We sell camera drones under our own brand and have them made under contract. We now want a folding camera quadcopter that can also carry a small mailing carton to a customer nearby.

1. Volume is 500,000 a year. Aim for an ex-works cost of 280 US dollars or less, battery included, carton excluded.
2. It carries our stock mailing carton, 185 × 89 × 49 mm and 50 g packed. The customer takes it off by hand after landing; nothing needs to drop in flight. The carton must not be pierced, and nothing may stay hanging on the aircraft afterwards.
3. Take-off mass with the carton: no more than 900 g, to stay in the light class.
4. Hover time with the carton: 24 minutes on one charge.
5. For gusts, it needs short bursts of thrust of at least twice the loaded weight.
6. The camera is stabilised, tilts from 30° up to straight down, and turns 90° for upright pictures. Its level picture must be free of the carton.
7. Without the carton, it folds by hand, propellers fitted, into a bag compartment of 230 × 155 × 95 mm. The arms must stay spread, and stay folded, by themselves.
8. Battery and propellers are changed without tools. It must be impossible to fit a propeller to the wrong motor.
9. Without the carton, it stands on flat ground with the camera at least 10 mm clear.
10. From the ground, the pilot must be able to tell nose from tail by lights.
11. It is used from 0 to 40 °C in dry weather, including humid summers. No rain rating is needed.

The designer's answer:

**What the carton and the clock ask for**

I start with 787 g at take-off, of which the carton is 50 g. That is 7.7 N, or 1.93 N a rotor in hover. The induced power of a rotor falls as its diameter grows, so I want the largest discs that fit. With the hubs where the arms put them, front and rear are 217 mm apart in plan. Propellers of 211 mm leave less than 6 mm between the discs, and the rear ones also run some 17 mm lower. Going down to 180 mm would raise the induced power by 211/180, or 17%, and there is no energy to spare for that.

A propeller of 76 mm pitch should give 5.2 N at 9,000 rpm for 0.066 N m. Scaled by thrust, hover is about 5,500 rpm and 0.024 N m, or 4 × 0.024 × 573 rad/s = 55 W at the shafts. With motor losses, controllers, processors and camera I budget 110 W. Three pouch cells of 3,830 mAh at 3.8 V hold 43.7 Wh. A second set would add 195 g and break the 900 g limit. A fourth cell would lift the roof 8 mm, into the space where the folded front blades lie. So it stays at three.

Direct-drive outrunners suit these speeds. At 1,400 rpm/V a motor gives 6.8 mN m per ampere, so full thrust takes 9.7 A. The controllers allow 14 A in bursts and 6 A continuously. The 3 mm shaft runs in two 683 bearings, and the bell is open because no rain rating is asked for.

**Where the carton goes**

A hook or a powered release would cost money and mass for a drop that nobody wants. I tape the carton on. It lies under the belly against two rear feet and the front of the belly, 3.2° off level. A 10 mm strap goes round it and sticks to the outer sides of the feet. A 30 × 10 mm strip of foam tape holds its front up. In a full-thrust burst the carton pulls with 0.05 kg × 20.8 N / 0.787 kg = 1.3 N, or 0.012 N/mm² on the strap's two ends of 10 × 5.5 mm; whether they hold that in damp heat has to be tested. Its centre lies about 15 mm ahead of the rotors' middle and moves the centre of mass by 1 mm.

The camera hangs in the nose, and its lens front stands just ahead of the carton, so the level picture is clear.

**Four arms into one bag compartment**

Spread, the propellers reach 487 mm across, so all four arms must fold. The front arms swing 114° about vertical pins and lie back along the flanks. If the rear arms swung forward the same way, their motors and propellers would stand up into the front beams. Instead they roll half a turn down and forward, about slanted pivots, until their motors hang upside down under the front shoulders. The rear pair folds first.

Carbon tubes with bonded ends would be stiff, but each needs fittings and glue. I mould each arm as a channel in PA6-GF30 with a welded lid, about 9 mm wide and 16 mm deep in front. The wires lie inside, and the left arm needs only a mirrored tool.

**Keeping the arms where the hand leaves them**

A separate lock would be one more thing to operate, so each hinge has a sprung face cam with 30° flanks. The cam still stands on a flank when the arm meets its stop, and so presses the arm on.

In front, the spring gives 43 N/mm × 1.7 mm = 73 N. At a mean radius of 3.3 mm that makes 73 × 3.3 × tan 30° = 0.14 N m, against an estimated 0.11 from rotor torque and drag. With the spring 15% weak and 0.3 mm worn off the cam, 0.85 × 73 − 0.3 × 43 = 49 N leave only 0.09 N m, so this hinge needs a stronger spring. Thrust bends the front hinge with 5.2 N × 118 mm = 0.61 N m. The hinge barrel takes this between its lower end in the frame and its roof on the pin, about 11 mm apart, with 54 N each.

At the rear, the spring gives 9.55 N/mm × 5.2 mm = 50 N. At 5.25 mm that makes 0.15 N m, against 0.04 from the arm's weight. Thrust drives the arm up onto a ledge of the frame with 5.2 × 96 mm = 0.50 N m. It also tries to tip the arm's boss off its seat with 5.2 × 48 mm = 0.25 N m. On the 15.2 mm boss, a spring of 35 N would resist up to 35 × 7.6 = 0.27 N m, a margin that tolerance and wear would use up. With 50 N it is 0.38 N m. A spring that comes 15% weak, with 0.3 mm worn off cam and boss, still presses with 0.85 × 50 − 0.3 × 9.55 = 40 N and resists up to 0.30 N m. Folding the arm takes about 0.3 N m, or 3 N at its motor. The rear journal is nylon and swells in damp air, so it has 0.2 mm of play in its steel bush.

Cams, barrels and bushes are metal injection moulded in 420 stainless steel; their helical flanks and flatted bores would be slow to mill at a million sets of each kind.

**Shells, heat and camera**

The middle frame carries everything. It is moulded in PC with 10% glass, with side slides for the arm slots and end slides for grille and vents. PC-ABS, at 2.4 GPa against about 3.5, would give about half as much again at the hinges. The top cover forms the battery bay. Below, an A380 die casting closes the belly and takes heat from two 2.5 W processors through soft pads. A 20 mm fan behind the front grille blows through the body to the tail vents.

The battery drops in from above onto ten blades, four for each pole at 7 A, so 28 A in bursts. Two side latches hold it; pressing both draws their hooks back 1.2 mm.

Each propeller pushes down and twists 36° into a sprung bayonet. One hand has toes too wide for the other's gates, and the other has toes too long.

The camera has three small direct-drive motors on die-cast arms and hangs on four silicone dampers. I estimate a bounce at 40 Hz, against 91 Hz from the rotors in hover; that needs testing.

**Wires and building**

The front motor, lamp and antenna leads leave through the arm's root beside the hinge. The rear motor leads run through the bore of the pivot journal, so the half turn twists them instead of bending them sharply. The camera's wires run as one loose bundle from the floating board, tied to nothing on the frame.

Motors, arms and battery are built as units. The front arms go into the frame first, with their hinge cartridges from below, then the rear arms. Fan, main board, nose parts, camera and power board follow, then the heat plate, top cover and hinge covers. For service, a small cover under each shoulder opens the front hinge, and eight screws free the heat plate.

**Check against the brief**

1. Cost: not costed; parts and assembly have to be priced against your 280 dollars. Tape instead of a release, moulded arms and mirrored tools serve it.
2. Carton: to be tested. It fits and is not pierced, but whether both tapes hold in damp heat and then peel cleanly off the aircraft has to be tried.
3. Mass: met, 787 g against 900 g.
4. Hover: missed. 43.7 Wh / 110 W is 23.8 minutes to empty cells, with no reserve. The three cells must be longer, and with them the body between the front hinges and the rear pivots and all four arms, which reach past each other's hinges when folded. There are 113 g left for this under the mass limit and 230 − 204 = 26 mm in the bag; the cells' capacity has to be worked out for 24 minutes plus a landing reserve at the higher weight, and the hinge springs for the longer arms.
5. Thrust: met in bursts, 20.8 / 7.7 = 2.7 times against the two asked. At the continuous 6 A it is about 1.7 times.
6. Camera: the ranges are met, 30° up to 90° down and 90° of roll, and so is the clear level picture. Straight down it sees only the carton until that is off. As it tilts, the lens rim passes the carton's top by about 0.8 mm, so a bulging carton would touch it. The controller must stop the tilt short of that while a carton is on.
7. Folded: size met, about 204 × 138 × 85 mm in 230 × 155 × 95 mm. The pods are 102 mm across; the blades, laid 10° off the arms, make the width. The rear hinge torques hold on paper; the front ones, with a weak spring and a worn cam together, do not, and need the stronger spring. Wear is to be tested.
8. Tool-free changes and handed propellers: met. Latches and bayonets work by hand; the wrong toes are 22° wide at a 17° gate, or reach 9.6 mm at one of 8.9 mm.
9. Standing: met, at least 15 mm under the camera against 10 mm, on the front legs and rear feet.
10. Lights: to be tested. Red lamps on the front pods and a status light at the tail tell the ends apart, but how well they show in daylight is open.
11. Climate: to be tested. The carton leaves only 2 to 6 mm under the cooling fins, so the processors' temperature at 40 °C has to be worked out, as has the cells' capacity at 0 °C.

Two more weaknesses come with the carton. It hangs lower than the legs, so the aircraft takes off from it and lands on it. It also covers the downward cameras and sonar, so a loaded landing has no ground sensing. Near a customer that is dangerous: a downward range sensor must go under a front pod, clear of the carton, and landings on this 89 mm wide base must be tested for tipping. The sensor's window in the pod's cap, its leads through the arm and its place on the boards have to be worked out.

The model that follows does not yet have the longer cells with their longer body and arms, the added sensor, the stronger front springs or the camera's tilt limit. All four hold up its release: the sensor and springs for safety, the cells for your 24 minutes, the limit for the lens.

design.py (build123d, millimetres) builds the pieces and their assembly, and ends with product, the parts list, where each made piece names the folder of its shop programs. Its other words: bodies: what moves as one, the first standing still; joins: how the copies of a body hold; joints: a tree, each at 0 in the pose drawn; stops: copies that meet at the end of a range; followers: pushed along until they touch; springs: their two ends; order: each copy with the way it comes from, and how far; show: about six seconds of the product at work; yearly: how many are made in a year; spec: the ratings, loads, sizes and flows of such a product; drives: what moves each axis; tools: tool points with their payload; balances: it walks, flies, swims or balances; harnesses: wires and cables with their ends, holds and runs, cut to length. Part 1 of 4:

FILE: design.py
"""Folding camera quadcopter with a carton taped under its belly. x to the right, y to the nose, z up."""
import math
from functools import cache

from build123d import *


# ---- Shop sizes
WALL = 1.2
DRAFT = 0.6
SHUT_OFF = 3.5  # lean of the edges along which a mould shuts steel on steel
FILLET = WALL / 2  # where walls meet inside a moulding
SEAM = 0.2  # gap round lids, doors and the battery
PILOT, CLEAR, BOSS, SUNK_HEAD = 1.4, 2.0, 3.8, 3.3  # for 1.7 thread-forming screws
HEAD_ROOM, HEAD_CUP = 3.7, 5.8  # counterbore, and the cup round it
SMALL_CLEAR, SMALL_HEAD = 1.8, 3.0  # for M1.6 countersunk screws
BOARD = 1.2

# ---- Airframe; its z = 0 is the joint between frame and heat plate. Outlines are right halves: (x, y, corner radius)
BELLY_HEIGHT = 60
BELT = 34
KEEL = [(15.5, -67.5, 4), (23.3, -60.7, 5), (26, -50), (28, -35), (28, 42, 2.5), (21, 46, 4), (19, 52, 8), (18, 66.5, 2.5)]
HULL_LEAN = [11.6, 9.3, 3.9, 2.8, 2.5, 1.3, 2.2, 2.2, 15.6]  # outward, side by side from the tail to the grille
BACK_LEAN = [-15.4, -11, -4, -3, -2.5, -1, -1, -1, -1]  # the same sides above the belt
HULL_RIM, SEAT_RIM, SILL = 24, 28.5, 30  # rim of the frame along the bay and at the rear seats; top of the bay's side
RIM_STEPS = (-36, -63.6)
BACK_TOP = 62
HEAD = [(29.6, 34), (40.6, 46, 3), (37.4, 100, 4), (22, 122.8, 3)]
HEAD_TOP, HEAD_LOW, HEAD_DRAFT = 52, 26.8, 1.5
HEAD_SIDE = [(30, 33), (42, HEAD_LOW), (75, HEAD_LOW), (92, 33.3), (117, 34.5), (124.5, 50), (124.5, 70), (30, 70)]  # (y, z)
CHINE = ((20, HEAD_LOW), (38.6, 30.5))  # sloping underside of the shoulder, (x, z)
HEAD_FRONT = [(0, 22.8), CHINE[1], (43, 37), (43, 70)]
HEAD_RIM = ((35, 51.4), (125, 45.9))  # joint of frame and top cover, (y, z)
# y, height of the crown, x and z of the crease, slope of the side facet
ROOF = [(-78, 53.5, 14, 52.8, 20), (-42, 56.6, 17.5, 55.6, 21), (0, 59.8, 20, 58.5, 22), (35, 61, 21, 59.6, 20),
        (65, 59.8, 21, 58.4, 19.5), (95, 55.9, 21.5, 54.6, 17.5), (126, 47.6, 22, 46.8, 15)]
INNER_CREASE = 5  # radius under the roof's two creases
LEDGE = 38  # the rear blades pass over the tail's two ledges, even when they droop by their play
SCOOP, SCOOP_LEAN = [(36, -47.5), (19.3, -52.5, 4), (15, -78), (36, -78)], [1, 20, 13, 1]
GIMBAL_BAY = [(26.6, 78.5, 2), (26.6, 102, 3), (22.5, 108.5, 3), (15, 112.5, 3)]
DECK = 40.5  # underside of the gimbal bay's ceiling
GRILLE_ROWS, GRILLE_Z, GRILLE_PITCH, GRILLE_SLOT, GRILLE_X = 7, 6.4, 2.8, 1.6, (2.6, 14.5)
VENT_ROWS, VENT_Z, VENT_PITCH, VENT_SLOT, VENT_X = 6, 8, 4, 2.7, (16.8, 21.6)
LENS_HALF, LENS_TOP = 12.3, 11.5
DOOR_Y, DOOR_LENGTH, DOOR_TOP = -18, 21, 10.5
DOOR_SKIN, JAMB, DOORWAY = 1.1, 1.9, (-9.3, 6.3)  # depth of the door and of the jambs behind it, and the opening between them
DOOR_LEG, TETHER_AT, TETHER, TETHER_LENGTH = 3, 8.4, 1.2, 10
PLATE_SCREWS = [(13.5, 63.6), (24.8, 38.8), (25, -3), (18.2, -60.6)]
FRAME_GATE = (0, 63.2)  # a tab over a hollow of the heat plate takes the gate's vestige
BOARD_SCREWS = [(23.5, 12), (22.8, -31.5)]
BAY_SCREWS = [(24.2, 29), (23.6, -37)]
TAIL_SCREW = (20.4, -64)
NOSE_SCREWS = [(33, 73.5), (32.6, 93)]
TOWER_TOP = 44.5
TONGUES = [((1, 2), 0.72), ((2, 3), 0.68)]  # between two corners of the head, and how far along
CONNECTOR_BOARD_SCREWS = [(17, 58.5), (-17, 58.5), (0, 72.5)]
BRIDGE_SCREW = (20.5, 105.5)
COMPASS_AT, COMPASS_HALF = [(0, 114.4, 43.5), (0, -68.5, 30)], 8.5
MAIN_Z, POWER_Z, CONNECTOR_BOARD_Z, BRIDGE_Z = 4, 13.6, 39, 43.5  # undersides
WIRE_FORKS, FORK_X, FORK_Z, FORK_GAP = (-11, -25), 25.7, 19.6, 2.8
FAN, FAN_DEPTH, FAN_Y, FAN_Z = 20, 6, 54.5, 6.6
GPS_AT, GPS_SCREW_X = (0, 71.5, 51.6), 13.5

# ---- Heat plate and feet
PLATE_DEPTH, PLATE_WALL = 2.5, 1.1
FIN_PITCH, FIN_COUNT, FIN_FIELD = 3.6, 8, (15.6, -44, 32)
DOWN_CAMERAS, SONARS = [(0, 39), (0, -51)], [(7, 4), (-7, 4)]
CHIPS, RADIO_Y = [(0, 21.5), (0, -13)], -33
FOOT_AT, FOOT_LENGTH, FOOT_WIDTH, FOOT_HEIGHT = (20.6, -42), 19, 6.4, 6.1
FOOT_SCREWS = [(FOOT_AT[0], FOOT_AT[1] + s * 5.5) for s in (1, -1)]

# ---- Battery
PACK, PACK_LEAN = [(28.6, -41.5, 1.5), (29.3, -35), (29.3, 34, 3), (20, 58.5, 3)], [-0.7, -2, -2, -0.7, -0.7]
TRAY = [(26.4, -41.4, 2), (27, -35), (27, 38.5, 2)]
TRAY_FLOOR, NOSE_FLOOR, PACK_WALL = 25.2, 44.6, 1.0
PACK_FILLET = PACK_WALL / 2
CELL, CELL_Y, CELL_PITCH = (46, 72.5, 8.1), -39.3, 8.1
PACK_BOARD_Z = 53.5  # the cells may swell by a tenth into the foam under it
PACK_SCREW, PACK_PEG, CELL_PAD = (15, 44), (15, -3), (36, 30, 3)
BUTTON_Y, BUTTON_D = 32.5, 13
GAUGE_Y, GAUGE_PITCH, GAUGE_D = 15.4, 7, 2
LATCH_Y, LATCH_Z, LATCH_SIZE = 15.5, 41.5, (22, 6)
LATCH_PIVOT, TRUNNION, LATCH_SWING = (26.6, 52.5), 1.6, 2.85  # (x, z); a push of 0.55 on the button draws the hooks in by 1.2
LATCH_TRAVEL, HOOK_WIDTH, HOOK_GAP, HOOK_Z, HOOK_TIP = 1.2, 14, 3.8, 28.6, 28
HOOK_PLAY = 0.3  # under the sill, with the pack on the bay's floor
CONNECTOR_Y, BLADE_PITCH, BLADE_COUNT = 53, 2.5, 10

# ---- Front arm; its x runs from the hinge to the motor
HINGE, FRONT_SWEEP, FRONT_FOLD = (32.3, 53), 25, 114
FRONT_POD = (118.3, 3.6, 31.6)
BEAM_WIDTH, ARM_WALL = 9, 1.1
ROOT_Z, ROOT_R = (36.4, 48), 6.5
SLOT_Z, EAR_IN = (36.2, 48.2), 25.2
PIN_BOSS, PIN_BOSS_TOP = 6.4, 52.4  # on the upper ear: 30 N on a leg press the pin into it with 23 MPa
FRONT_BOTTOM, FRONT_TOP = ((12, 34.2), (104, FRONT_POD[2])), ((24, 51), (99, 47.6))
FRONT_RIBS = [(30, 3.9, 40, 3), (70, 3.6, 38, 3)]  # x, y, z and width of the slot
RECESS = (26, 50)  # clears the battery latch when the arm is folded
FRONT_STEP = ((13.5, 8.6), (21.5, -1.4))
HINGE_POCKET = [(26, 46, 1), (29, 43, 1), (34.8, 43, 1), (38, 46.5, 1), (36.9, 77.5, 1.5), (30, 77.5, 1), (26, 73, 1)]
HINGE_COVER_SCREW = (32.3, 66)
FLANGE_Z, FLANGE_PITCH = 32.5, 14
BARREL_D, BARREL_FLATS, BARREL_Z, BARREL_DRAFT = 9.4, 8.0, (34.2, 47), 0.8
CAM_D, CAM_SLOPE, CAM_LIFT, CAM_HEIGHT, CAM_TIP, LOBE = 8.0, 30, 0.8, 1.1, 35, 12
CAM_TRACK = (2.6, CAM_D / 2)
SLIDER, SPRING_ROOM, HINGE_PIN = 1.9, 8.2, 2.5

# ---- Rear arm; its y is the pivot axis, which points out and forward
PIVOT, PIVOT_SWEEP, REAR_FOLD = (34.1, -46.5, 17.5), 26.5, 180
REAR_TILT = 5  # the rear motors lean forward and in
REAR_POD = (96.4, 47.8, -10.8)
REAR_BEAM, REAR_BEAM_OFFSET = 8.6, 0.7
REAR_RIB = (26, REAR_BEAM_OFFSET, -3, 2.6)
PIVOT_R, PIVOT_BOSS = 9, 4.4
SEAT_R, SEAT_DEPTH, SEAT_WALL, SEAT_SIDE, SEAT_GAP = 10.8, 16.5, 3, 1.3, 0.2
LEDGE_TOP = 12  # above the pivot; the stop ledge is 2.9 thick
JOURNAL_D, JOURNAL_BORE, KEYWAY_FLOOR, KEYWAY = 8, 4.4, 3.2, 18  # two keyways: radius of their floor and half angle
JOURNAL_PLAY = 0.2  # in bush and cam; the nylon swells in damp air
THRUST_FACE, SHIM = 15.2, (10, 16, SEAT_GAP)  # the arm's boss runs on a DIN 988 shim
BUSH_D, BUSH_PITCH, BUSH_FLANGE, PIVOT_CAM_D, PIVOT_CAM_TIP = 9.6, 15, 1.8, 12.6, 5.8
TRACK_SPLIT, OVERRUN = 5.25, 6  # radius between the pivot's two cam tracks; each valley lies so many degrees past its stop
BUSH_SEAT = BUSH_D + 0.1
PIVOT_COVER_SCREW, SKIRT = (-7.4, 6.5), 1.3  # along and above the pivot axis

# ---- Motor pod, leg and motor; the motor's z = 0 is the deck in the pod
POD_D, POD_HEIGHT, POD_CAP, POD_DECK, DECK_THICKNESS = 25.6, 10.9, 1.2, 8.2, 1.4
LAMP_X, LAMP_R, LAMP_HALF, LAMP_TOP = 7, 8.5, 3.75, 6.2
POD_SCREW_R, POD_SCREW_ANGLES, CAP_BEVEL = 9.8, (95, -78), 22
LEG_ROOT, LEG_TIP, LEG_TAPER, LEG_SKIN, LEG_PAD = (7.4, 4.4), (-8.2, 1, -47), 0.55, 1, 1.5
LEG_SECTION = [(-5.3, -4.4, 2), (5.3, -3, 2), (5.3, 3, 2), (-5.3, 4.4, 2)]
MOTOR_SCREW_R, BASE_D, BASE_FLANGE, STEM_D, STEM_TOP = 8, 21, 2.5, 9, 13.5
STEM_SHOULDER, BASE_BORE, CAP_BORE, SHAFT_BOTTOM = 10.4, 6, 2.97, -1.7
STATOR_D, STATOR_Z, STATOR_HEIGHT, SLOTS, POLES = 20, 5, 8, 12, 14
AIR_GAP = 0.2
BELL_D, BELL_BORE, BELL_Z, CAP_Z, BELL_TOP = 24.4, 22.8, 3.2, 15.3, 17.3
SHAFT_D, SHAFT_TOP, BEARING_D, BEARING_WIDTH, BEARING_Z = 3, 26, 7, 3, (0.2, 10.5)  # 683 bearings; the clip lies clear below the base
BEARING_SEAT = BEARING_D - 0.01  # N7
SHAFT_WASHER = 0.4  # keeps the clip off the bearing's outer ring
CAP_SPIGOT, CAP_LEAD_IN = BELL_BORE + 0.07, 0.2
CATCH_SCREW_R, CATCH_THICKNESS = 5.4, 1.5
COIL_GRIP, COIL_SEAT = 0.2, 0.8  # the catch winds its spring's closed end coil down by so much, so deep, and keeps it when the propeller is off
WINDOW_R, WINDOW_WIDTH, WINDOW_SPAN = 7.7, 4.6, 56  # three arcs in the bell's cap
FOOT_R, FOOT_SPAN, TOE_SEAT, BAYONET = (6, 7.2), 22, 0.5, 36
CCW_TOE, CW_TOE = (8.7, FOOT_SPAN), (9.6, 14)  # radius and span: too wide for the other hand's gates, or too long
BAYONET_PUSH = 0.9

# ---- Propeller, 8.3 x 3.0 inch
PROP_D, PROP_PITCH, PIN_R, BLADE_SWING = 211, 76, 9, (-99, 115)
HUB_Z, HUB_PLATE, EYE, EYE_R, BLADE_PIN = 20.3, 1.6, 3, 4.4, 3
# distance from the pin, leading edge, trailing edge, thickness, rise
BLADE = [(10, 6.5, -8.5, 2.3, 0), (16, 8.6, -13, 1.9, 0), (23, 9.3, -14.8, 1.7, 0.2), (36, 8.8, -13.8, 1.5, 0.7),
         (55, 7.2, -11.6, 1.4, 1.6), (76, 5.3, -9.3, 1.2, 2.7), (92, 3.7, -7.6, 1.1, 3.6), (PROP_D / 2 - PIN_R, 1.8, -7, 1.0, 3.8)]
BLADE_EDGE = 0.85
ROTOR_ANGLES = (82, 37, 100, 133)
FULL_THRUST = 5.2  # N

# ---- Gimbal; its three axes meet in the camera
GIMBAL_AT = (0, 94, 16)
SERVO_D, SERVO_HEIGHT, SERVO_PITCH = 15, 6, 8
SERVO_PILOT = 3  # hole for the stator's spigot
POST_R, POST_ANGLE, POST_D, POST_LENGTH = 9.5, -58, 3, 8.2  # pitch stop on the yaw arm
PITCH_TAB = (-5, -1.3)  # edges of the tab that meets the post when the camera looks up
PEG_R, PEG_ANGLE, PEG_D, PEG_LENGTH, ROLL_RIB = 8.7, 70, 2, 2.2, 2  # roll stops on the camera's back, and the rib that they meet
ROLL_SEAT, PITCH_SEAT, YAW_SEAT = 7.5, 15, 23.6  # from the camera's centre to each rotor's face
CAMERA_SIDE, CAMERA_BACK, CAMERA_FRONT, LENS_D, LENS_FRONT = 19, 6, 7, 17, 14
DAMPERS, DAMPER_HEIGHT, DAMPER_NECK, DAMPER_PLATE = [(18.5, -10), (18.5, 3.5)], 3.9, 3, 0.8
DAMPER_WAIST = 2  # in 25 Shore A
VISION_AT, HOOD_START, HOOD_FRONT = (31.2, 103, 41), 100, 114.6

# ---- Carton, which lies against the rear feet and the front of the belly
CARTON, CARTON_TAIL = (89, 185, 49), -77.5
CARD = 1.0
CARTON_PITCH = math.degrees(math.atan2(FOOT_HEIGHT, KEEL[-1][1] - 0.9 - FOOT_AT[1]))
LOCK_SLOTS, LOCK_SLOT = (49, 139), (26, 3)
THUMB_CUT = (20, 4, 25)  # chord, rise of its tangents, radius
TAPE_AT, TAPE_WIDTH, TAPE, TAPE_TAG = 28.5, 10, 0.2, 6
MOUNTING_PAD = (15, 44, 54)  # half width, from and to; it holds the carton's front up
CARTON_AWAY = 230  # it is peeled off before the arms are folded

ADD, CUT, KEEP = Mode.ADD, Mode.SUBTRACT, Mode.INTERSECT
SIDE = Plane.YZ  # sketches in (y, z), extruded along x
FRONT = Plane((0, 0, 0), x_dir=(0, 0, 1), z_dir=(0, 1, 0))  # sketches in (z, x), extruded along y


# ---- Sketching and feature helpers
def tan(degrees):
    return math.tan(math.radians(degrees))


def polar(r, degrees):
    return r * math.cos(math.radians(degrees)), r * math.sin(math.radians(degrees))


def on_line(line, u):
    (u0, v0), (u1, v1) = line
    return v0 + (v1 - v0) * (u - u0) / (u1 - u0)


def both(half):
    """A right half and its mirror image."""
    return [*half, *((-p[0], *p[1:]) for p in reversed(half) if p[0])]


def swapped(points):
    return [(p[1], p[0], *p[2:]) for p in points]


def box(u0, u1, v0, v1, r=0):
    return [(u0, v0, r), (u1, v0, r), (u1, v1, r), (u0, v1, r)]


def anticlockwise(points):
    area = sum(a[0] * b[1] - b[0] * a[1] for a, b in zip(points, [*points[1:], points[0]]))
    return list(points) if area > 0 else list(points)[::-1]


def inset(points, by):
    """The outline moved inward, its corner radii with it; a list moves each side on its own, the first being the one before the first point."""
    points, moved = anticlockwise(points), []
    steps = by if isinstance(by, list) else [by] * len(points)
    for before, p, after, s, t in zip([points[-1], *points], points, [*points[1:], points[0]], steps, [*steps[1:], steps[0]]):
        a, b = (Vector(p[:2]) - Vector(before[:2])).normalized(), (Vector(after[:2]) - Vector(p[:2])).normalized()
        corner = Vector(p[:2]) + (b * s - a * t) / a.cross(b).Z
        radius = p[2] if p[2:] else 0
        moved.append((corner.X, corner.Y, radius if steps is by or not radius else max(radius - math.copysign(1, a.cross(b).Z) * by, 0.4)))
    return moved


def all_round(leans):
    """The leans of a right half's sides, carried on round the left."""
    return [*leans, *leans[-2:0:-1]]


def leaned(points, leans, height):
    return inset(points, [-height * tan(lean) for lean in leans])


def sketch(points):
    """A polygon; a third number rounds that corner. A finished sketch passes through."""
    if not isinstance(points, (list, tuple)):
        return points
    points = anticlockwise(points)
    with BuildSketch() as drawn:
        Polygon(*(p[:2] for p in points), align=None)
        for p in points:
            if p[2:] and p[2]:
                fillet(drawn.vertices().sort_by_distance((*p[:2], 0))[0], p[2])
    return drawn.sketch


def discs(spots, d):
    with BuildSketch() as drawn:
        with Locations(*(p[:2] for p in spots)):
            Circle(d / 2)
    return drawn.sketch


def disc(d):
    return discs([(0, 0)], d)


def flatted(d, across):
    with BuildSketch() as drawn:
        Circle(d / 2)
        Rectangle(2 * d, across, mode=KEEP)
    return drawn.sketch


def oval(pitch, middle_d, end_d):
    """A two-hole flange along y."""
    lean = math.degrees(math.asin((middle_d - end_d) / pitch))
    (x0, y0), (x1, y1) = polar(middle_d / 2, lean), polar(end_d / 2, lean)
    with BuildSketch() as drawn:
        with BuildLine():
            ThreePointArc((x0, -y0), (middle_d / 2, 0), (x0, y0))
            ThreePointArc((-x0, -y0), (-middle_d / 2, 0), (-x0, y0))
            for s in (1, -1):
                ThreePointArc((x1, s * (y1 + pitch / 2)), (0, s * (pitch + end_d) / 2), (-x1, s * (y1 + pitch / 2)))
                Line((x0, s * y0), (x1, s * (y1 + pitch / 2)))
                Line((-x0, s * y0), (-x1, s * (y1 + pitch / 2)))
        make_face()
    return drawn.sketch


def sectors(r0, r1, a0, a1, count=1):
    with BuildSketch() as drawn:
        for k in range(count):
            start, end = a0 + k * 360 / count, a1 + k * 360 / count
            with BuildLine():
                CenterArc((0, 0), r1, start, end - start)
                Line(polar(r1, end), polar(r0, end))
                CenterArc((0, 0), r0, start, end - start)
                Line(polar(r0, start), polar(r1, start))
            make_face()
    return drawn.sketch


def feature(solid, mode=ADD, twin=False):
    """Applies a solid to the part being built; twin repeats it on the left side."""
    add([*solid.solids(), *(s.mirror(Plane.YZ) for s in solid.solids() if twin)], mode=mode)


def rounded(solid, way, r=FILLET, over=-math.inf):
    """The solid with a radius wherever its faces that look up (1) or down (-1), and lie over a height, meet its sides."""
    solid = solid.solid()
    rims = [edge for face in solid.faces() if face.normal_at().Z * way > 0.6 and face.center().Z > over for edge in face.edges()]
    return solid.fillet(r, [edge for edge in rims if rims.count(edge) == 1])


def pad(outline, z0, z1, taper=0.0, on=Plane.XY, mode=ADD, twin=False, edge=0.0):
    """Extrudes an outline from z0 to z1 of a plane, narrowing by the taper on its way; edge is a radius round its far end."""
    if isinstance(outline, list):  # a corner's radius must outlast the draft
        outline = [(*p[:2], max(p[2], abs(z1 - z0) * tan(taper) + 0.25)) if p[2:] and p[2] else p for p in outline]
    face = sketch(outline)
    with BuildPart() as tool:
        extrude(face, amount=abs(z1 - z0), dir=(0, 0, 1))
    solids = [s.draft(s.faces().filter_by(Plane.XY, reverse=True), Plane.XY, taper) if taper else s for s in tool.solids()]
    solids = [rounded(s, 1, edge) if edge else s for s in solids]
    feature(on.location * Pos(0, 0, z0) * Compound([s if z1 > z0 else s.mirror(Plane.XY) for s in solids]), mode, twin)


def pocket(outline, z0, z1, taper=0.0, on=Plane.XY, twin=False, edge=0.0):
    pad(outline, z0, z1, taper, on, CUT, twin, edge)


def trim(outline, z0, z1, taper=0.0, on=Plane.XY):
    pad(outline, z0, z1, taper, on, KEEP)


def blend(*levels, mode=ADD, twin=False, on=Plane.XY):
    """A ruled loft through (outline, z) levels."""
    faces = [Pos(0, 0, z) * sketch(outline).face() for outline, z in levels]
    with BuildPart() as tool:
        loft(faces, ruled=True)
    feature(on.location * tool.part, mode, twin)


def facets(points, leans, z0, z1, base=None, mode=ADD, twin=False):
    """Extrudes an outline drawn at the height base, each side leaning by its own angle, and rounds the corners."""
    low, high = ([Vector(*p[:2], z) for p in leaned(points, leans, z - (z0 if base is None else base))] for z in (z0, z1))
    walls = [[low[k - 1], low[k], high[k], high[k - 1]] for k in range(len(low))]
    with BuildPart() as tool:
        add(Solid(Shell([Face(Wire.make_polygon(corners)) for corners in (low[::-1], high, *walls)])))
        for p, a, b in zip(anticlockwise(points), low, high):
            if p[2:] and p[2]:
                fillet(tool.edges().sort_by_distance((a + b) / 2)[0], p[2])
    feature(tool.part, mode, twin)


def turned(profile, mode=ADD):
    """Revolves (r, z) points about z."""
    revolve(Plane.XZ * sketch(profile), Axis.Z, mode=mode)


def countersink(spots, z, way, d=CLEAR, head=SUNK_HEAD, on=Plane.XY, mode=CUT):
    """90 degree seats in the face at z, which open toward way (1 or -1)."""
    for spot in spots:
        cone = Solid.make_cone(head / 2, d / 2, (head - d) / 2, Plane((*spot, z), z_dir=(0, 0, -way)))
        feature(on.location * cone, mode)


def mirrored(piece, about=Plane.XZ):
    with BuildPart() as other:
        add(piece)
        mirror(about=about, mode=Mode.REPLACE)
    return other.part


SEAT = Plane(PIVOT, x_dir=(*polar(1, PIVOT_SWEEP + 90), 0), z_dir=(*polar(1, PIVOT_SWEEP), 0))  # x forward, y up, z out
SEAT_PLAN = Plane(PIVOT, x_dir=SEAT.z_dir)  # x out, y forward
SEAT_REAR = Plane(SEAT.origin - SEAT.x_dir * SEAT_R, x_dir=SEAT.z_dir, z_dir=-SEAT.x_dir)  # x out, y up, z aft


# ---- Skin: the shells are cut from these bodies. "by" moves a body's faces inward.
WAIST, DECK_TOP = MAIN_Z + BOARD, DECK + WALL
BELT_LINE = leaned(both(KEEL), all_round(HULL_LEAN), BELT)
RISER_GAP, HOOD_REAR = SEAM + 0.1, PACK[2][1] + 2


def flank(z):
    return KEEL[3][0] + z * tan(HULL_LEAN[4])


def flanks(by=0.0):
    """All between the two flanks, in (z, x)."""
    return swapped(both([(flank(z) - by, z) for z in (20, 70)]))


def tail(z):
    return KEEL[0][1] - z * tan(HULL_LEAN[0])


@cache
def hull(by=0.0):
    with BuildPart() as body:
        facets(inset(both(KEEL), by), all_round(HULL_LEAN), 0, BELT)
    return body.part


@cache
def hull_room():
    """Narrowest at the main board, where core and cavity meet."""
    leans = [math.degrees(math.atan(tan(lean) * BELT / (BELT - WAIST))) for lean in all_round(HULL_LEAN)]
    with BuildPart() as body:
        pad(inset(both(KEEL), WALL - 0.2), -1, WAIST, DRAFT)
        facets(inset(both(KEEL), WALL), leans, WAIST, BELT + 1)
    return body.part


@cache
def head(by=0.0):
    with BuildPart() as body:
        pad(inset(both(HEAD), by), HEAD_TOP + by, HEAD_LOW - 1, HEAD_DRAFT)
        trim(inset(HEAD_SIDE, by), -50, 50, on=SIDE)
        trim(swapped(inset(both(HEAD_FRONT), by)), 0, 130, on=FRONT)
    return body.part


@cache
def roof(by=0.0):
    with BuildPart() as body:
        for y, crown, x, z, slope in ROOF:
            eave = z - (46 - x) * tan(slope) - by
            with BuildSketch(Plane.XZ.offset(-y)) as section:
                with BuildLine():
                    Polyline((-x, z - by), (-46, eave), (-46, 10), (46, 10), (46, eave), (x, z - by))
                    ThreePointArc((x, z - by), (0, crown - by), (-x, z - by))
                make_face()
                if by:
                    fillet(section.vertices().group_by(Axis.Y)[-1], INNER_CREASE)
        loft()
    return body.part


@cache
def back(by=0.0):
    """The tail above the belt, with its two scoops."""
    with BuildPart() as body:
        facets(inset(BELT_LINE, by), all_round(BACK_LEAN), BELT, BACK_TOP)
        pocket(box(-40, 40, 0, 90), 0, 70)
        facets(inset(SCOOP, -by), SCOOP_LEAN, LEDGE - by, BACK_TOP, base=LEDGE, mode=CUT, twin=True)
    return body.part


def rim_line():
    """All that lies above the hull's rim, in (y, z)."""
    mid, rear = RIM_STEPS
    return [(-100, BELT), (rear - 0.5, BELT), (rear, SEAT_RIM), (mid - 0.5, SEAT_RIM), (mid, HULL_RIM), (25, HULL_RIM), (25, 100), (-100, 100)]


def hood_line(start=20):
    """All that lies above the head's rim, in (y, z)."""
    return [(start, on_line(HEAD_RIM, start)), (150, on_line(HEAD_RIM, 150)), (150, 100), (start, 100)]


def bay_plan():
    """The battery's outline, run out through both flanks."""
    shoulder, nose = PACK[2][:2], PACK[3][:2]
    return both([(36, PACK[0][1]), (36, on_line((shoulder, nose), 36)), PACK[3]])


def under_nose(ahead, top, r=0.0):
    """All that lies below top and so far ahead of the battery's leaning riser, in (y, z)."""
    foot, corner = (TRAY[-1][1] + ahead + (z - SILL - SEAM) * tan(SHUT_OFF) for z in (20, top))
    return [(foot, 20), (corner, top, r), (80, top), (80, 20)]


@cache
def tub():
    """Outside of the battery bay in the top cover."""
    with BuildPart() as body:
        pad(inset(bay_plan(), -SEAM - WALL - 0.3), 66, HULL_RIM, DRAFT)
        pocket(under_nose(RISER_GAP + WALL, NOSE_FLOOR - WALL, FILLET), -50, 50, on=SIDE)
        trim(flanks(-0.1), -60, 70, on=FRONT)
    return body.part


@cache
def bay():
    """The room that the battery takes, with its seam."""
    with BuildPart() as body:
        pad(inset(bay_plan(), -SEAM - 0.3), 67, SILL, DRAFT)
        pocket(under_nose(RISER_GAP, NOSE_FLOOR), -50, 50, on=SIDE)
        fillet(body.faces().filter_by(Plane.XY).sort_by(Axis.Z)[1].edges().sort_by(Axis.Y)[1:], FILLET)
        pad(inset(both(TRAY), -SEAM), SILL, TRAY_FLOOR, 1, edge=FILLET)
    return body.part


def trough(r, lean):
    """Section of a rear seat: round below the pivot, open above."""
    top = SEAT_RIM - PIVOT[2] + 0.5
    x, y = polar(r, -lean)
    with BuildSketch() as drawn:
        with BuildLine():
            ThreePointArc((-x, y), (0, -r), (x, y))
            Polyline((x, y), (x + top * tan(lean), top), (-x - top * tan(lean), top), (-x, y))
        make_face()
    return drawn.sketch


def slot_front(x):
    """y of the wall that stops the spread front arm."""
    reach = (FRONT_POD[1] + BEAM_WIDTH / 2) / math.cos(math.radians(FRONT_SWEEP))
    return HINGE[1] + reach + (x - HINGE[0]) * tan(FRONT_SWEEP)


def vent_slots(by):
    return [inset(box(z, z + VENT_SLOT, VENT_X[0] + lean, VENT_X[1] + 1.5 * lean, 0.7), by)
            for z, lean in ((VENT_Z + k * VENT_PITCH, k * 0.2) for k in range(VENT_ROWS))]


DOORS = [Pos(0, DOOR_Y) * Rot(0, 0, turn) * Pos(flank(0), 0) for turn in (0, 180)]  # x outward


def door_level(z, outside, by=0.0):
    """A door's section at z; it leans with the flank."""
    lean = flank(z) - flank(0)
    return box(lean - DOOR_SKIN, lean + outside, by - DOOR_LENGTH / 2, DOOR_LENGTH / 2 - by), z


def door_backing(by=0.0):
    return box(flank(0) - JAMB - by, 32, DOOR_Y - DOOR_LENGTH / 2 - WALL, DOOR_Y + DOOR_LENGTH / 2 + WALL)


def ledge_crown(by=0.0):
    """The rear seat's wall and ledge where they rise into the pivot cover."""
    inner, outer, rear = 0.2 - SEAT_GAP - SEAT_WALL, PIVOT_BOSS - 0.1, 0.15 - SEAT_R
    return inset([(inner, rear), (outer - 1.5, rear), (outer, rear + 1.6), (outer, 3), (inner, 3)], by)


def lens_notch(by=0.0):
    return box(-LENS_HALF + by, LENS_HALF - by, -74, -65)


def arm_slot(reach=46):
    """The room between a shoulder's two ears."""
    low, high = SLOT_Z
    with BuildPart() as slot:
        blend(*((box(30, slot_front(x), low - (x - HINGE[0]) * tan(DRAFT), high + (x - HINGE[0]) * tan(DRAFT)), x) for x in (EAR_IN, reach)), on=SIDE)
    return slot.part


# ---- Shells
def pilots(points, top, depth=5.0):
    pad(discs(points, PILOT + 0.1), top, top - depth, DRAFT)


def grille_slots(by):
    return [inset(box(z, z + GRILLE_SLOT, *GRILLE_X, 0.5), by) for z in (GRILLE_Z + k * GRILLE_PITCH for k in range(GRILLE_ROWS))]


def vision_window():
    x, _, z = VISION_AT
    return box(z - 3.8, z + 3.8, x - 4, x + 5.2, 0.6)


def lug(spot, toward, d=BOSS + 0.4, length=7.0):
    """A boss joined over its full width to the wall that lies toward that angle."""
    with BuildSketch() as drawn:
        with Locations(Vector(spot[:2]) + Vector(polar(length / 2, toward))):
            SlotCenterToCenter(length, d, rotation=toward)
    return drawn.sketch


BAY_POST, TAIL_POST = HULL_RIM - 1.6, LEDGE - 2.8
FLANGE_SCREWS = [(0, FLANGE_PITCH / 2), (0, -FLANGE_PITCH / 2)]
BUSH_SCREWS = [(0, BUSH_PITCH / 2), (0, -BUSH_PITCH / 2)]


@cache
def frame_moulding(slot_allowance=0.0):
    low = HEAD_LOW - 1
    with BuildPart() as room:
        add([hull_room(), rounded(head(WALL), -1)])
        pad(trough(SEAT_R - SEAT_SIDE, 1), 0, SEAT_WALL - SEAT_DEPTH - 2, on=Plane(SEAT.location * Pos(0, 0, -SEAT_GAP - SEAT_WALL) * Rot(DRAFT, 0, 0)), twin=True)
        # left standing in the room: each hinge shoulder with its lower ear, stop wall and upper ear
        pocket([(24.7, 45.7), (29, 41.9), (29, 33), (42, 33), (42, 78.8), (29.4, 78.8), (24.7, 73.5)], low, SLOT_Z[0] + 0.2, DRAFT, twin=True)
        pocket([(23.6, 55), (42, 55), (42, slot_front(42) + 2), (23.6, slot_front(23.6) + 2)], low, 54, DRAFT, twin=True)
        pocket([(EAR_IN, 45.8), (29.4, 42.1), (29.4, 33), (42, 33), (42, 57), (EAR_IN, 57)], SLOT_Z[1] - 0.5, 54, DRAFT, twin=True)
        # the gimbal bay, the towers for the cover's screws, and their ribs
        pocket(inset(both(GIMBAL_BAY), -WALL), low, DECK_TOP, DRAFT)
        for spot in NOSE_SCREWS:
            pocket(lug(spot, 0, HEAD_CUP + 0.6), low, TOWER_TOP, DRAFT, twin=True)
        pocket(box(27, 32, NOSE_SCREWS[1][1] - 1, NOSE_SCREWS[1][1] + 1), low, DECK, DRAFT, twin=True)
        pocket(box(27, 42, 83.5, 84.8), low, DECK, DRAFT, twin=True)
        pocket(box(COMPASS_HALF + SEAM, COMPASS_HALF + 1.5, 113, 125), low + 6, DECK + 0.5, DRAFT, twin=True)
        pocket(box(COMPASS_HALF + SEAM, COMPASS_HALF + 1.4, 113.1, 118), low + 6, COMPASS_AT[0][2] + 0.8, DRAFT, twin=True)  # they keep the compass square
        pocket(lug(COMPASS_AT[0], -90, length=1), low + 6, COMPASS_AT[0][2], DRAFT)
        pocket(discs(both([BRIDGE_SCREW]), BOSS + 0.4), DECK, BRIDGE_Z, DRAFT)
        # bosses along the hull
        for spot, toward in zip(PLATE_SCREWS, (45, 40, 0, -45)):
            pocket(lug(spot, toward, BOSS + 0.8), WAIST, -2, DRAFT, twin=True)
        for spot, top in zip([*BOARD_SCREWS, *BAY_SCREWS], (POWER_Z, POWER_Z, BAY_POST, BAY_POST)):
            pocket(lug(spot, 0), WAIST, top, DRAFT, twin=True)
        pocket(lug(TAIL_SCREW, -40, BOSS + 0.7), WAIST, TAIL_POST, DRAFT, twin=True)
        pocket(lug(CONNECTOR_BOARD_SCREWS[0], 0, BOSS + 0.6, 2.5), WAIST, CONNECTOR_BOARD_Z, DRAFT, twin=True)
        pocket(lug(CONNECTOR_BOARD_SCREWS[2], 90, BOSS + 0.6), WAIST, CONNECTOR_BOARD_Z, DRAFT)
        pocket(lug(COMPASS_AT[1], -90), LENS_TOP, COMPASS_AT[1][2], DRAFT)
        pocket(box(PIVOT_COVER_SCREW[0] - 2, PIVOT_COVER_SCREW[0] + 2, -SEAT_R, 4 - SEAT_R, 0.8), -SEAT_R, SEAT_R + 1, DRAFT, on=SEAT_PLAN, twin=True)
        pocket(door_backing(), DOOR_TOP, -2, DRAFT, twin=True)
        facets(door_backing(), [DRAFT, -SHUT_OFF, 0, -SHUT_OFF], WAIST, DOOR_TOP, base=DOOR_TOP, mode=CUT, twin=True)
        pocket(lug(FRAME_GATE, 90, 2 * WALL, 3), WAIST, -2, DRAFT)
        # two forks on each flank hold the rear motor's leads
        for y in WIRE_FORKS:
            pocket(box(FORK_X - 2.6, 30, y - 0.75, y + 0.75), DOOR_TOP, FORK_Z + 1.9, DRAFT, twin=True)
        # fan cradle
        pocket(box(FAN / 2 - 1.5, 22, FAN_Y - 1.5, FAN_Y), WAIST, FAN_Z + FAN, DRAFT, twin=True)
        pocket(box(FAN / 2, FAN / 2 + 1.4, FAN_Y - 1, FAN_Y + FAN_DEPTH - 1), WAIST, FAN_Z + FAN - 4, DRAFT, twin=True)
        pocket(box(-FAN / 2 - 1, FAN / 2 + 1, FAN_Y - 1, FAN_Y + FAN_DEPTH - 1.5), WAIST, FAN_Z)
    with BuildPart() as openings:
        # front hinge
        add(arm_slot())
        pad(HINGE_POCKET, low, FLANGE_Z, DRAFT, edge=FILLET)
        pad(discs([HINGE], BARREL_D + 0.2), FLANGE_Z - 1, SLOT_Z[0] + 1)
        pad(discs([HINGE], HINGE_PIN + 0.1), SLOT_Z[1] - 1, 55)
        pilots([*((HINGE[0], HINGE[1] + y) for _, y in FLANGE_SCREWS), HINGE_COVER_SCREW], SLOT_Z[0] + 1)
        # nose
        pad(discs([(x, GIMBAL_AT[1] + y) for x, y in DAMPERS], DAMPER_NECK), DECK - 1, DECK_TOP + 1)
        pad(discs(NOSE_SCREWS, HEAD_ROOM + 0.4), low, TOWER_TOP - WALL, DRAFT)
        pad(discs(NOSE_SCREWS, CLEAR), TOWER_TOP - 2, TOWER_TOP + 1)
        pad(discs([BRIDGE_SCREW], PILOT + 0.05), BRIDGE_Z, DECK - 2)
        pad(vision_window(), 116, VISION_AT[1] - 0.3, DRAFT, on=FRONT)
        # air: in behind the gimbal, out at the tail's corners
        for slot in grille_slots(slot_allowance):
            pad(slot, 75, 64, DRAFT, on=FRONT)
        for slot in vent_slots(slot_allowance):
            pad(slot, -75, -60, DRAFT, on=FRONT)
        for y in WIRE_FORKS:
            pad(box(FORK_Z - FORK_GAP / 2, HULL_RIM, FORK_X - FORK_GAP / 2, FORK_X + FORK_GAP / 2, FORK_GAP / 2 - 0.1), y - 1, y + 1, on=FRONT)
        pilots(PLATE_SCREWS, 0, -4.4)
        pad(discs(BOARD_SCREWS, PILOT + 0.05), POWER_Z, WAIST)
        pilots(BAY_SCREWS, BAY_POST)
        pilots([TAIL_SCREW], TAIL_POST)
    with BuildPart() as middle_openings:
        pad(both(GIMBAL_BAY), low, DECK, DRAFT, edge=FILLET)
        pocket(discs(both([BRIDGE_SCREW]), BOSS + 0.2), DECK, DECK - 0.9, DRAFT)
        pad(box(-14.5, 14.5, 80, GIMBAL_AT[1] + 9, 2), DECK - 1, DECK_TOP + 1)
        pad(lens_notch(), -1, LENS_TOP, DRAFT)
        pilots(CONNECTOR_BOARD_SCREWS, CONNECTOR_BOARD_Z)
        for spot in COMPASS_AT:
            pilots([spot], spot[2])
    with BuildPart() as doorway:  # rebate, opening, and a notch for the tether, which the heat plate closes
        blend(door_level(-1, 3, -0.1), door_level(DOOR_TOP, 3))
        pad(box(-JAMB - 0.5, 0, *DOORWAY), -1, DOOR_TOP, DRAFT)
        pad(box(-JAMB - 0.5, 0, TETHER_AT - TETHER / 2 - 0.15, TETHER_AT + TETHER / 2 + 0.15), -1, TETHER + SEAM, DRAFT)
    with BuildPart() as ledge:  # over each rear pivot; it stops the arm at both ends of its half turn
        pad([(-SEAT_R, PIVOT_R + 0.1), (1, PIVOT_R + 0.1), (PIVOT_R, PIVOT_R - 0.4), (PIVOT_R, 15), (-SEAT_R, 15)], -1, PIVOT_BOSS, 1, on=SEAT)
        pocket([(-2.1, PIVOT_R), (-1, PIVOT_R + 1.1), (2, PIVOT_R + 1.1), (3.4, PIVOT_R - 0.2)], 8, -4, DRAFT, on=Plane(Pos(PIVOT) * SIDE.location))  # for the screwdriver
        trim([(-2, -12), (5, -12), (5, PIVOT_R - 3), (-2, PIVOT_R + 1)], 0, 20, on=SEAT_PLAN)
    with BuildPart() as frame:
        add([hull(), head()])
        pad(trough(SEAT_R, 0), -SEAT_GAP, -SEAT_DEPTH - 2, on=SEAT, twin=True)
        feature(room.part, CUT)
        feature(ledge.part, twin=True)
        for line in (rim_line(), hood_line()):
            pocket(line, -50, 50, on=SIDE)
        add(tub(), mode=CUT)
        pad(discs(both([TAIL_SCREW]), BOSS), SEAT_RIM, TAIL_POST, DRAFT)
        pad(ledge_crown(), SEAT_RIM - PIVOT[2], LEDGE_TOP, 2, on=SEAT_PLAN, twin=True)
        pad(discs([HINGE], PIN_BOSS), SLOT_Z[1] + 1, PIN_BOSS_TOP, 2, twin=True)
        for rib in (box(-6.5, 0, -0.55, 0.55), box(-0.55, 0.55, -8, 7)):
            pad(rib, SLOT_Z[1] + 1, PIN_BOSS_TOP - 0.3, 2, on=Plane((*HINGE, 0)), twin=True)
        for place in DOORS:
            feature(place * doorway.part, CUT)
        feature(openings.part, CUT, twin=True)
        feature(middle_openings.part, CUT)
    return frame.part


def make_middle_frame():
    with BuildPart() as pivot_holes:
        pad(disc(BUSH_SEAT), 0, -SEAT_WALL - 1, on=SEAT)
        pad(discs(BUSH_SCREWS, SMALL_CLEAR), 0, -SEAT_WALL - 1, on=SEAT)
        countersink(BUSH_SCREWS, -SEAT_GAP, 1, SMALL_CLEAR, SMALL_HEAD + 0.1, on=SEAT, mode=ADD)
        pad(discs([PIVOT_COVER_SCREW], PILOT), 1, -4.5, on=SEAT_REAR)
    with BuildPart() as frame:
        add(frame_moulding())
        feature(pivot_holes.part, CUT, twin=True)
    return frame.part


def behind_hood(by=0.0):
    """What lies behind the hood's two tips, in (y, z)."""
    return [(20, 10), (HOOD_REAR - 0.2 + by, 10), (HOOD_REAR + 0.6 + by, 75), (20, 75)]


@cache
def cover_room(by=WALL):
    """The hollows of the top cover's hood and tail."""
    with BuildPart() as room:
        pad(inset(both(HEAD), by), 42, 66, 1)
        pocket(behind_hood(1.5 * by), -50, 50, on=SIDE)
        add(back(by))
        pad(inset(BELT_LINE, by - 0.2), HULL_RIM - 1, BELT, DRAFT)
        add(roof(by), mode=KEEP)
    return room.part


def hook_window():
    """The opening under a latch's ledge."""
    outline = box(23.7, HOOK_TIP + 0.2, LATCH_Y - HOOK_WIDTH / 2 - 0.4, LATCH_Y + HOOK_WIDTH / 2 + 0.4)
    with BuildPart() as window:
        facets(outline, [-SHUT_OFF, -SHUT_OFF, -DRAFT, -SHUT_OFF], HULL_RIM - 1, HOOK_Z, base=HOOK_Z)
    return window.part


@cache
def make_top_cover():
    with BuildPart() as share:
        for line in (rim_line(), hood_line()):
            pad(line, -50, 50, on=SIDE)
        add(tub())
    with BuildPart() as hollows:
        add(cover_room())
        add(tub(), mode=CUT)
        aft, fore = hollows.solids().sort_by(Axis.Y)
        for z in (LEDGE, SILL):  # where the bay's rear wall meets the flanks, above and below the belt
            aft = aft.fillet(FILLET, [aft.edges().sort_by_distance((x, y, z))[0] for x, y, _ in both(PACK[:1])])
        add([rounded(hollow, 1, over=NOSE_FLOOR) for hollow in (aft, fore)], mode=Mode.REPLACE)
        pocket(discs(both([(GPS_SCREW_X, GPS_AT[1])]), BOSS + 0.2), 62, GPS_AT[2] + 0.8, DRAFT)
        pocket(discs(both([TAIL_SCREW]), HEAD_CUP), 62, LEDGE - 2.8, DRAFT)
    with BuildPart() as cover:
        pad(both(HEAD), 44, 66, DRAFT)
        trim(hood_line(), -50, 50, on=SIDE)
        pad(flanks(), 30, 62, on=FRONT)
        pocket(behind_hood(), -50, 50, on=SIDE)
        with BuildPart():
            add([hull(), back()])
            pocket(box(-40, 40, 0, 90), SILL, 70)
            pocket(box(-40, 40, HOOD_REAR + 1, 90), 0, 70)
        add(share.part, mode=KEEP)
        add([*hollows.part.solids(), bay()], mode=CUT)
        pad(discs(both(NOSE_SCREWS), BOSS + 0.4), 62, TOWER_TOP, DRAFT)
        for corners, along in TONGUES:  # they locate the hood in the frame's rim
            a, b = (Vector(both(HEAD)[k][:2]) for k in corners)
            spot = a + (b - a) * along
            pad(box(-2.5, 2.5, WALL + 0.15, WALL + 1.35), 56, on_line(HEAD_RIM, spot.Y) - 2.2, DRAFT, on=Plane(spot, x_dir=b - a), twin=True)
        add(roof(), mode=KEEP)
        pocket(box(-15.6, 15.6, CONNECTOR_Y - 3.4, CONNECTOR_Y + 3.4, 1), NOSE_FLOOR + 1, NOSE_FLOOR - 2)
        feature(hook_window(), CUT, twin=True)
        pad(discs(both(BAY_SCREWS), HEAD_CUP), HULL_RIM, HULL_RIM - 1.6)
        for y in WIRE_FORKS:  # a peg closes each fork over the rear motor's leads
            pad(box(FORK_X - FORK_GAP / 2 + SEAM, FORK_X + FORK_GAP / 2 - SEAM, y - 0.55, y + 0.55), HULL_RIM, FORK_Z + FORK_GAP / 2, DRAFT, twin=True)
        for spots, top in ((both(BAY_SCREWS), TRAY_FLOOR), (both([TAIL_SCREW]), LEDGE)):
            pocket(discs(spots, HEAD_ROOM), top + 0.5, top - 1.6)
            pocket(discs(spots, CLEAR), top, top - 4)
        pocket(discs(both(NOSE_SCREWS), PILOT), TOWER_TOP, TOWER_TOP + 4.4)
        pocket(discs(both([(GPS_SCREW_X, GPS_AT[1])]), PILOT), GPS_AT[2], GPS_AT[2] + 5.5)
    return cover.part


@cache
def make_right_hinge_cover():
    face_z = on_line(CHINE, HINGE_COVER_SCREW[0])
    with BuildPart() as cover:
        pad(inset(HINGE_POCKET, SEAM), HEAD_LOW - 1, FLANGE_Z)
        trim([(on_line(CHINE, x) + up, x) for x, up in ((20, 0), (42, 0), (42, 1), (20, 1))], 30, 90, on=FRONT)
        pad(discs([HINGE_COVER_SCREW], 5.4), face_z + 0.5, FLANGE_Z)
        pad(discs(NOSE_SCREWS[:1], 1.8), face_z + 0.7, FLANGE_Z, 2)  # gate pip, under a nose screw's well
        for y0, y1 in ((46.6, 49.5), (56.5, 71)):
            pad(box(26.7, 27.8, y0, y1), on_line(CHINE, 27.8) + 0.5, FLANGE_Z, DRAFT)
        pocket(discs([HINGE_COVER_SCREW], HEAD_ROOM), HEAD_LOW, FLANGE_Z - WALL)
        pocket(discs([HINGE_COVER_SCREW], CLEAR), HEAD_LOW, FLANGE_Z)
    return cover.part


def make_left_hinge_cover():
    return mirrored(make_right_hinge_cover(), Plane.YZ)


@cache
def make_right_pivot_cover():
    """Drawn about the pivot: x out along its axis, y forward. A skirt hangs over the seat's rear wall."""
    rim, rear = SEAT_RIM - PIVOT[2], -SEAT_R - SKIRT
    with BuildPart() as cover:
        pad([(0.6, 11.8), (7.8, 4.3, 2.5), (7.8, -7.7, 2), (3.7, rear, 1.5), (-14.2, rear), (-14.2, rear + 1.4), (-9.3, -3.7)], 2, rim + 5, DRAFT)
        pocket([(rim + 3, -16), (rim + 1.8, 9), (rim + 6, 9), (rim + 6, -16)], -20, 20, on=FRONT)
        chamfer(cover.faces().sort_by(Axis.Z)[-1].edges(), 0.6)
        pocket([(20, 0), (20, rim), (-SEAT_R, rim), (-SEAT_R - rim * tan(DRAFT), 0)], -20, 20, on=SIDE)
        pocket([(rim, -0.6), (1, -4.6), (1, 10), (rim, 10)], -20, 20, on=FRONT)
        pocket(ledge_crown(-0.12), rim, LEDGE_TOP + 0.05, 2)
        pocket(discs([PIVOT_COVER_SCREW], CLEAR), SEAT_R - 1, SEAT_R + 2, on=Plane.XZ)
        countersink([PIVOT_COVER_SCREW], -rear, 1, on=Plane.XZ)
    return cover.part


def make_left_pivot_cover():
    return mirrored(make_right_pivot_cover())


def hood_relief():
    x, _, z = VISION_AT
    return box(z - 2.6, z + 2.6, x - 10, x - 4.8)


@cache
def make_right_camera_hood():
    x, y, z = VISION_AT
    with BuildPart() as hood:
        pad(box(z - 6, z + 6, 22, 38.2, 2.6), HOOD_START, HOOD_FRONT, 4, on=FRONT)
        fillet(hood.faces().sort_by(Axis.Y)[-1].edges(), 0.6)
        with BuildPart():
            pad(box(z - 4.8, z + 4.8, 22.6, 30, 2), 108, 122, DRAFT, on=FRONT)
            add(head(-1.2), mode=KEEP)
        pocket(both(HEAD), HEAD_TOP, HEAD_LOW - 1, HEAD_DRAFT)
        pocket(box(z - 3.7, z + 3.7, x - 3.7, x + 3.7, 1), 96, HOOD_FRONT - 1.6, DRAFT, on=FRONT)
        pocket(box(z - 3.5, z + 3.5, x - 6.4, x + 3.7, 2.6), HOOD_FRONT + 6, HOOD_FRONT - 1.7, 4, on=FRONT)
        pocket(hood_relief(), HOOD_FRONT, HOOD_FRONT + 5.6, SHUT_OFF, on=FRONT)
    return hood.part


def make_left_camera_hood():
    return mirrored(make_right_camera_hood(), Plane.YZ)


@cache
def make_port_door():
    """Lies on two jambs, x outward. A barbed leg at each corner catches behind them; a nail in the notch pulls it out, and it swivels aside on its tether."""
    top, end = DOOR_TOP - SEAM, -TETHER_LENGTH
    with BuildPart() as door:
        blend(door_level(0, 0, SEAM), door_level(top, 0, SEAM + 0.1))
        leg = [(-0.5, -1.15), (-0.5, -0.12), (-JAMB, -0.12), (-JAMB, 0.45), (-JAMB - 0.5, 0.45), (-JAMB - 1.6, -0.35), (-JAMB - 1.6, -1.1)]
        for jamb in DOORWAY:
            for z0, z1 in ((0, DOOR_LEG), (top - DOOR_LEG, top)):
                pad([(x, jamb + math.copysign(1, jamb) * y) for x, y in leg], z0, z1)
        tether = [(-0.5, TETHER / 2), (end, TETHER / 2 - 0.1), (end, TETHER / 2 + 0.6), (end - 0.6, TETHER / 2 + 0.6), (end - 2.4, 0.35)]
        pad([(x, TETHER_AT + s * y) for s in (1, -1) for x, y in tether[::s]], 0, TETHER)
        pocket(box(-4, 4, top - 0.8, top + 1, 0.6), -2, 2, on=SIDE)
    return door.part

@cache
def make_status_lens():
    with BuildPart() as lens:
        pad(lens_notch(0.03), -1, LENS_TOP, DRAFT)
        trim([(tail(0), 0), (tail(0) + 1.3, 0), (tail(LENS_TOP) + 1.3, LENS_TOP), (tail(LENS_TOP), LENS_TOP)], -20, 20, on=SIDE)
    return lens.part


PEDESTAL_TOP = MAIN_Z - 1.7


@cache
def heat_plate_casting():
    half, y0, y1 = FIN_FIELD
    with BuildPart() as plate:
        pad(both(KEEL), 0, -0.5, 3)
        pad(inset(both(KEEL), 0.5 * tan(3)), -0.5, -PLATE_DEPTH, 24)
        # cored out from above, but for the rim, the fin field and the screws' seats
        with BuildPart(mode=CUT):
            pad(inset(both(KEEL), 1.8), 0, PLATE_WALL - PLATE_DEPTH, 10)
            pocket(box(-half - 1.2, half + 1.2, y0 - 1.2, y1 + 1.2, 2), 0, -PLATE_DEPTH)
            pocket(discs(both(PLATE_SCREWS), 6.4), 0, -PLATE_DEPTH)
        pocket(box(-half, half, y0, y1, 1), -PLATE_DEPTH, -PLATE_WALL, 5)
        for k in range(FIN_COUNT):
            x = (k - (FIN_COUNT - 1) / 2) * FIN_PITCH
            pad(box(x - 0.7, x + 0.7, y0 - 0.5, y1 + 0.5), -PLATE_WALL, -PLATE_DEPTH, 5)
        pad(box(-14.2, 14.2, SONARS[0][1] - 7, SONARS[0][1] + 7, 6), -PLATE_WALL, -PLATE_DEPTH, 5)
        for x, y in CHIPS:
            pad(box(x - 5.5, x + 5.5, y - 5.5, y + 5.5, 1.5), 0, PEDESTAL_TOP, 5)
        pocket(discs(SONARS, 10.6), -PLATE_DEPTH, 1, 3)
        pocket(discs(DOWN_CAMERAS, 6.6), -PLATE_DEPTH, 1, 3)
        pocket(discs(both(PLATE_SCREWS), HEAD_ROOM), -PLATE_DEPTH, -PLATE_WALL, 3)
    return plate.part


def make_heat_plate():
    with BuildPart() as plate:
        add(heat_plate_casting())
        pocket(discs(both([*PLATE_SCREWS, *FOOT_SCREWS]), CLEAR), -PLATE_DEPTH, 1)
    return plate.part


@cache
def make_rear_foot():
    """Hangs from z = 0; its sole slopes like the top of the carton under the aircraft."""
    w, l = FOOT_WIDTH / 2, FOOT_LENGTH / 2
    with BuildPart() as foot:
        blend((box(-w + 0.5, w - 0.5, -l + 1.5, l - 1.5, 1.6), -FOOT_HEIGHT - 1), (box(-w, w, -l, l, 2), 0))
        pocket([(-12, -FOOT_HEIGHT - 12 * tan(CARTON_PITCH)), (12, -FOOT_HEIGHT + 12 * tan(CARTON_PITCH)), (12, -12), (-12, -12)], -5, 5, on=SIDE)
        pocket(box(-w + 1.5, w - 1.5, -3.4, 3.4, 0.8), 0, 1.5 - FOOT_HEIGHT, 2)
        pocket(discs([(0, y - FOOT_AT[1]) for _, y in FOOT_SCREWS], PILOT), 0, -4.5)
    return foot.part


# ---- Battery
@cache
def pack_body(by=0.0):
    with BuildPart() as body:
        outline = [(x, y, r and max(r, PACK_FILLET + 0.3)) for x, y, r in inset(both(PACK), by)]
        facets(outline, all_round(PACK_LEAN), SILL + SEAM - by, BACK_TOP, base=SILL)
        add(roof(by), mode=KEEP)
    return body.part


def pack_step(by=0.0):
    """What lies under the battery's nose, in (y, z)."""
    return under_nose(-by, NOSE_FLOOR + 0.1 + by, PACK_FILLET + by)


def latch_outline(by=0.0):
    length, height = LATCH_SIZE
    return inset(box(-length / 2, length / 2, -height / 2, height / 2, 2), by)


GAUGE = [(0, GAUGE_Y - k * GAUGE_PITCH) for k in range(4)]
LATCH = Plane((0, LATCH_Y, LATCH_Z), x_dir=(0, 1, 0), z_dir=(1, 0, 0))
BUTTON_SEAT, GAUGE_SEAT = 58.6, 57.6


def pack_wall(z):
    """x of the inside of the battery's flank."""
    return PACK[1][0] - PACK_WALL + (z - SILL) * tan(PACK_LEAN[2])


@cache
def make_battery_shell():
    with BuildPart() as shell:
        add(pack_body())
        with BuildPart(mode=CUT):
            add(rounded(pack_body(PACK_WALL), 1, PACK_FILLET))
            pocket(discs(both([PACK_SCREW, PACK_PEG]), BOSS + 0.2), 62, PACK_BOARD_Z + 1, DRAFT)
            pocket(discs([(0, BUTTON_Y)], BUTTON_D + 2.4), 62, BUTTON_SEAT)
            pocket(box(-2, 2, GAUGE[-1][1] - 2, GAUGE_Y + 2, 1), 62, GAUGE_SEAT)
            x, z = LATCH_PIVOT
            for y in (LATCH_Y + s * (HOOK_WIDTH / 2 + 1) for s in (1, -1)):  # two forks take a latch's trunnions
                pocket(box(x - 2.1, 30, y - 0.8, y + 0.8), 58, z + TRUNNION / 2 + 0.1, DRAFT, twin=True)
                pocket(box(x - 2.1, x - TRUNNION / 2 - 0.04, y - 0.8, y + 0.8), 58, z - 1.6, DRAFT, twin=True)
        pocket(pack_step(), -40, 40, on=SIDE)
        pocket(discs([(0, BUTTON_Y)], BUTTON_D + 0.4), 56, 63)
        pocket(discs(GAUGE, GAUGE_D), 56, 63)
        pocket(latch_outline(-SEAM), 25, 32, on=LATCH, twin=True)
        pocket(discs(both([PACK_SCREW]), PILOT), PACK_BOARD_Z, PACK_BOARD_Z + 5.5)
        pad(discs(both([PACK_PEG]), CLEAR - 0.1), PACK_BOARD_Z + 1, PACK_BOARD_Z + 0.1, 3)
    return shell.part


SPRING_WALL, SPRING_RIB = 24.5, 25.3


def latch_slot(bottom):
    """The gap in the tray's side for a latch's legs."""
    outline = box(SPRING_WALL + 0.22, 31, LATCH_Y - HOOK_WIDTH / 2 - SEAM, LATCH_Y + HOOK_WIDTH / 2 + SEAM)
    with BuildPart() as slot:
        facets(outline, [DRAFT, SHUT_OFF, SHUT_OFF, SHUT_OFF], bottom, SILL + SEAM + 2, base=TRAY_FLOOR)
    return slot.part


@cache
def make_battery_tray():
    seam = SILL + SEAM
    with BuildPart() as tray:
        # flange, riser and the floor of the nose close the shell from below
        pad(pack_step(PACK_WALL), -40, 40, on=SIDE)
        pad(box(-50, 38, seam, seam + PACK_WALL), -40, 40, on=SIDE)
        pocket(pack_step(), -40, 40, on=SIDE)
        pocket(box(-50, 80, 10, seam), -40, 40, on=SIDE)
        add(pack_body(PACK_WALL), mode=KEEP)
        pad(both(TRAY), seam, TRAY_FLOOR, 1, edge=PACK_FILLET + PACK_WALL)
        pocket(both([(25.2, -39.9, 1), (25.9, -35), (25.9, 37.45, 1)]), seam + 2, TRAY_FLOOR + PACK_WALL, 1, edge=PACK_FILLET)
        pad(box(SPRING_WALL - 1.3, SPRING_WALL + 0.16, LATCH_Y - HOOK_WIDTH / 2 - 1.5, LATCH_Y + HOOK_WIDTH / 2 + 1.5), TRAY_FLOOR + 0.5, LATCH_Z + 5, DRAFT, twin=True)
        feature(latch_slot(TRAY_FLOOR - 1), CUT, twin=True)
        # as the tray goes in, the ramp of this rib presses the latch's spring home
        blend(*((box(SPRING_WALL - 0.9, x, LATCH_Y - half, LATCH_Y + half), z)
                for x, half, z in ((SPRING_RIB + 0.15, 1.6, TRAY_FLOOR), (SPRING_RIB - 0.02, 1.42, LATCH_Z + 2), (SPRING_WALL - 0.7, 1.39, LATCH_Z + 5))), twin=True)
        pocket([(LATCH_Z + 2, SPRING_RIB), (LATCH_Z + 5.2, SPRING_WALL - 0.7), (LATCH_Z + 5.2, SPRING_RIB)], LATCH_Y - 10, LATCH_Y + 10, on=FRONT, twin=True)
        pocket(box(-15.2, 15.2, CONNECTOR_Y - 3.2, CONNECTOR_Y + 3.2, 0.5), NOSE_FLOOR - 1, NOSE_FLOOR + 3)
    return tray.part


LATCH_BACK, LATCH_STOP, LATCH_SPRING_SEAT = 26.4, 27.65, 29.2


@cache
def make_battery_latch():
    """A lever that hangs from two trunnions; z points out of the battery's flank, y up. Its heel rests on the flank, and its two hooks have 27 degree ramps."""
    (x, z), hook, half = LATCH_PIVOT, HOOK_Z - HOOK_PLAY, HOOK_WIDTH / 2
    leg, tip, heel = TRAY[1][0], TRAY_FLOOR + 0.2, SILL + 3
    lever = [(z, x - 0.6), (z, x + 0.6), (LATCH_Z + 4, LATCH_STOP), (heel + 2, LATCH_STOP), (heel + 1, pack_wall(heel + 1)), (heel, pack_wall(heel)), (heel - 1.5, leg),
             (hook, leg), (hook, HOOK_TIP), (hook - 0.2, HOOK_TIP), (tip, leg - 0.4), (tip, leg - 0.95), (hook, leg - 1.1), (heel - 0.5, leg - 1.1),
             (heel + 1, LATCH_BACK), (LATCH_Z + 4, LATCH_BACK)]
    with BuildPart() as latch:
        pad(latch_outline(-1.6), LATCH_BACK, LATCH_STOP)
        pad(latch_outline(), LATCH_STOP, 29.6, 4)
        pad(latch_outline(1.4), 29.6, 30.5, 20)
        pad([(height - LATCH_Z, out) for height, out in lever], -half, half, on=SIDE)
        pad(discs([(z - LATCH_Z, x)], TRUNNION), -half - 1.8, half + 1.8, on=SIDE)
        pocket(box(-HOOK_GAP / 2, HOOK_GAP / 2, -20, -5.2, 1), 25, 29)
        pocket(disc(3.5), 26, LATCH_SPRING_SEAT)
    return latch.part


SWITCH_TOP = PACK_BOARD_Z + 3.5
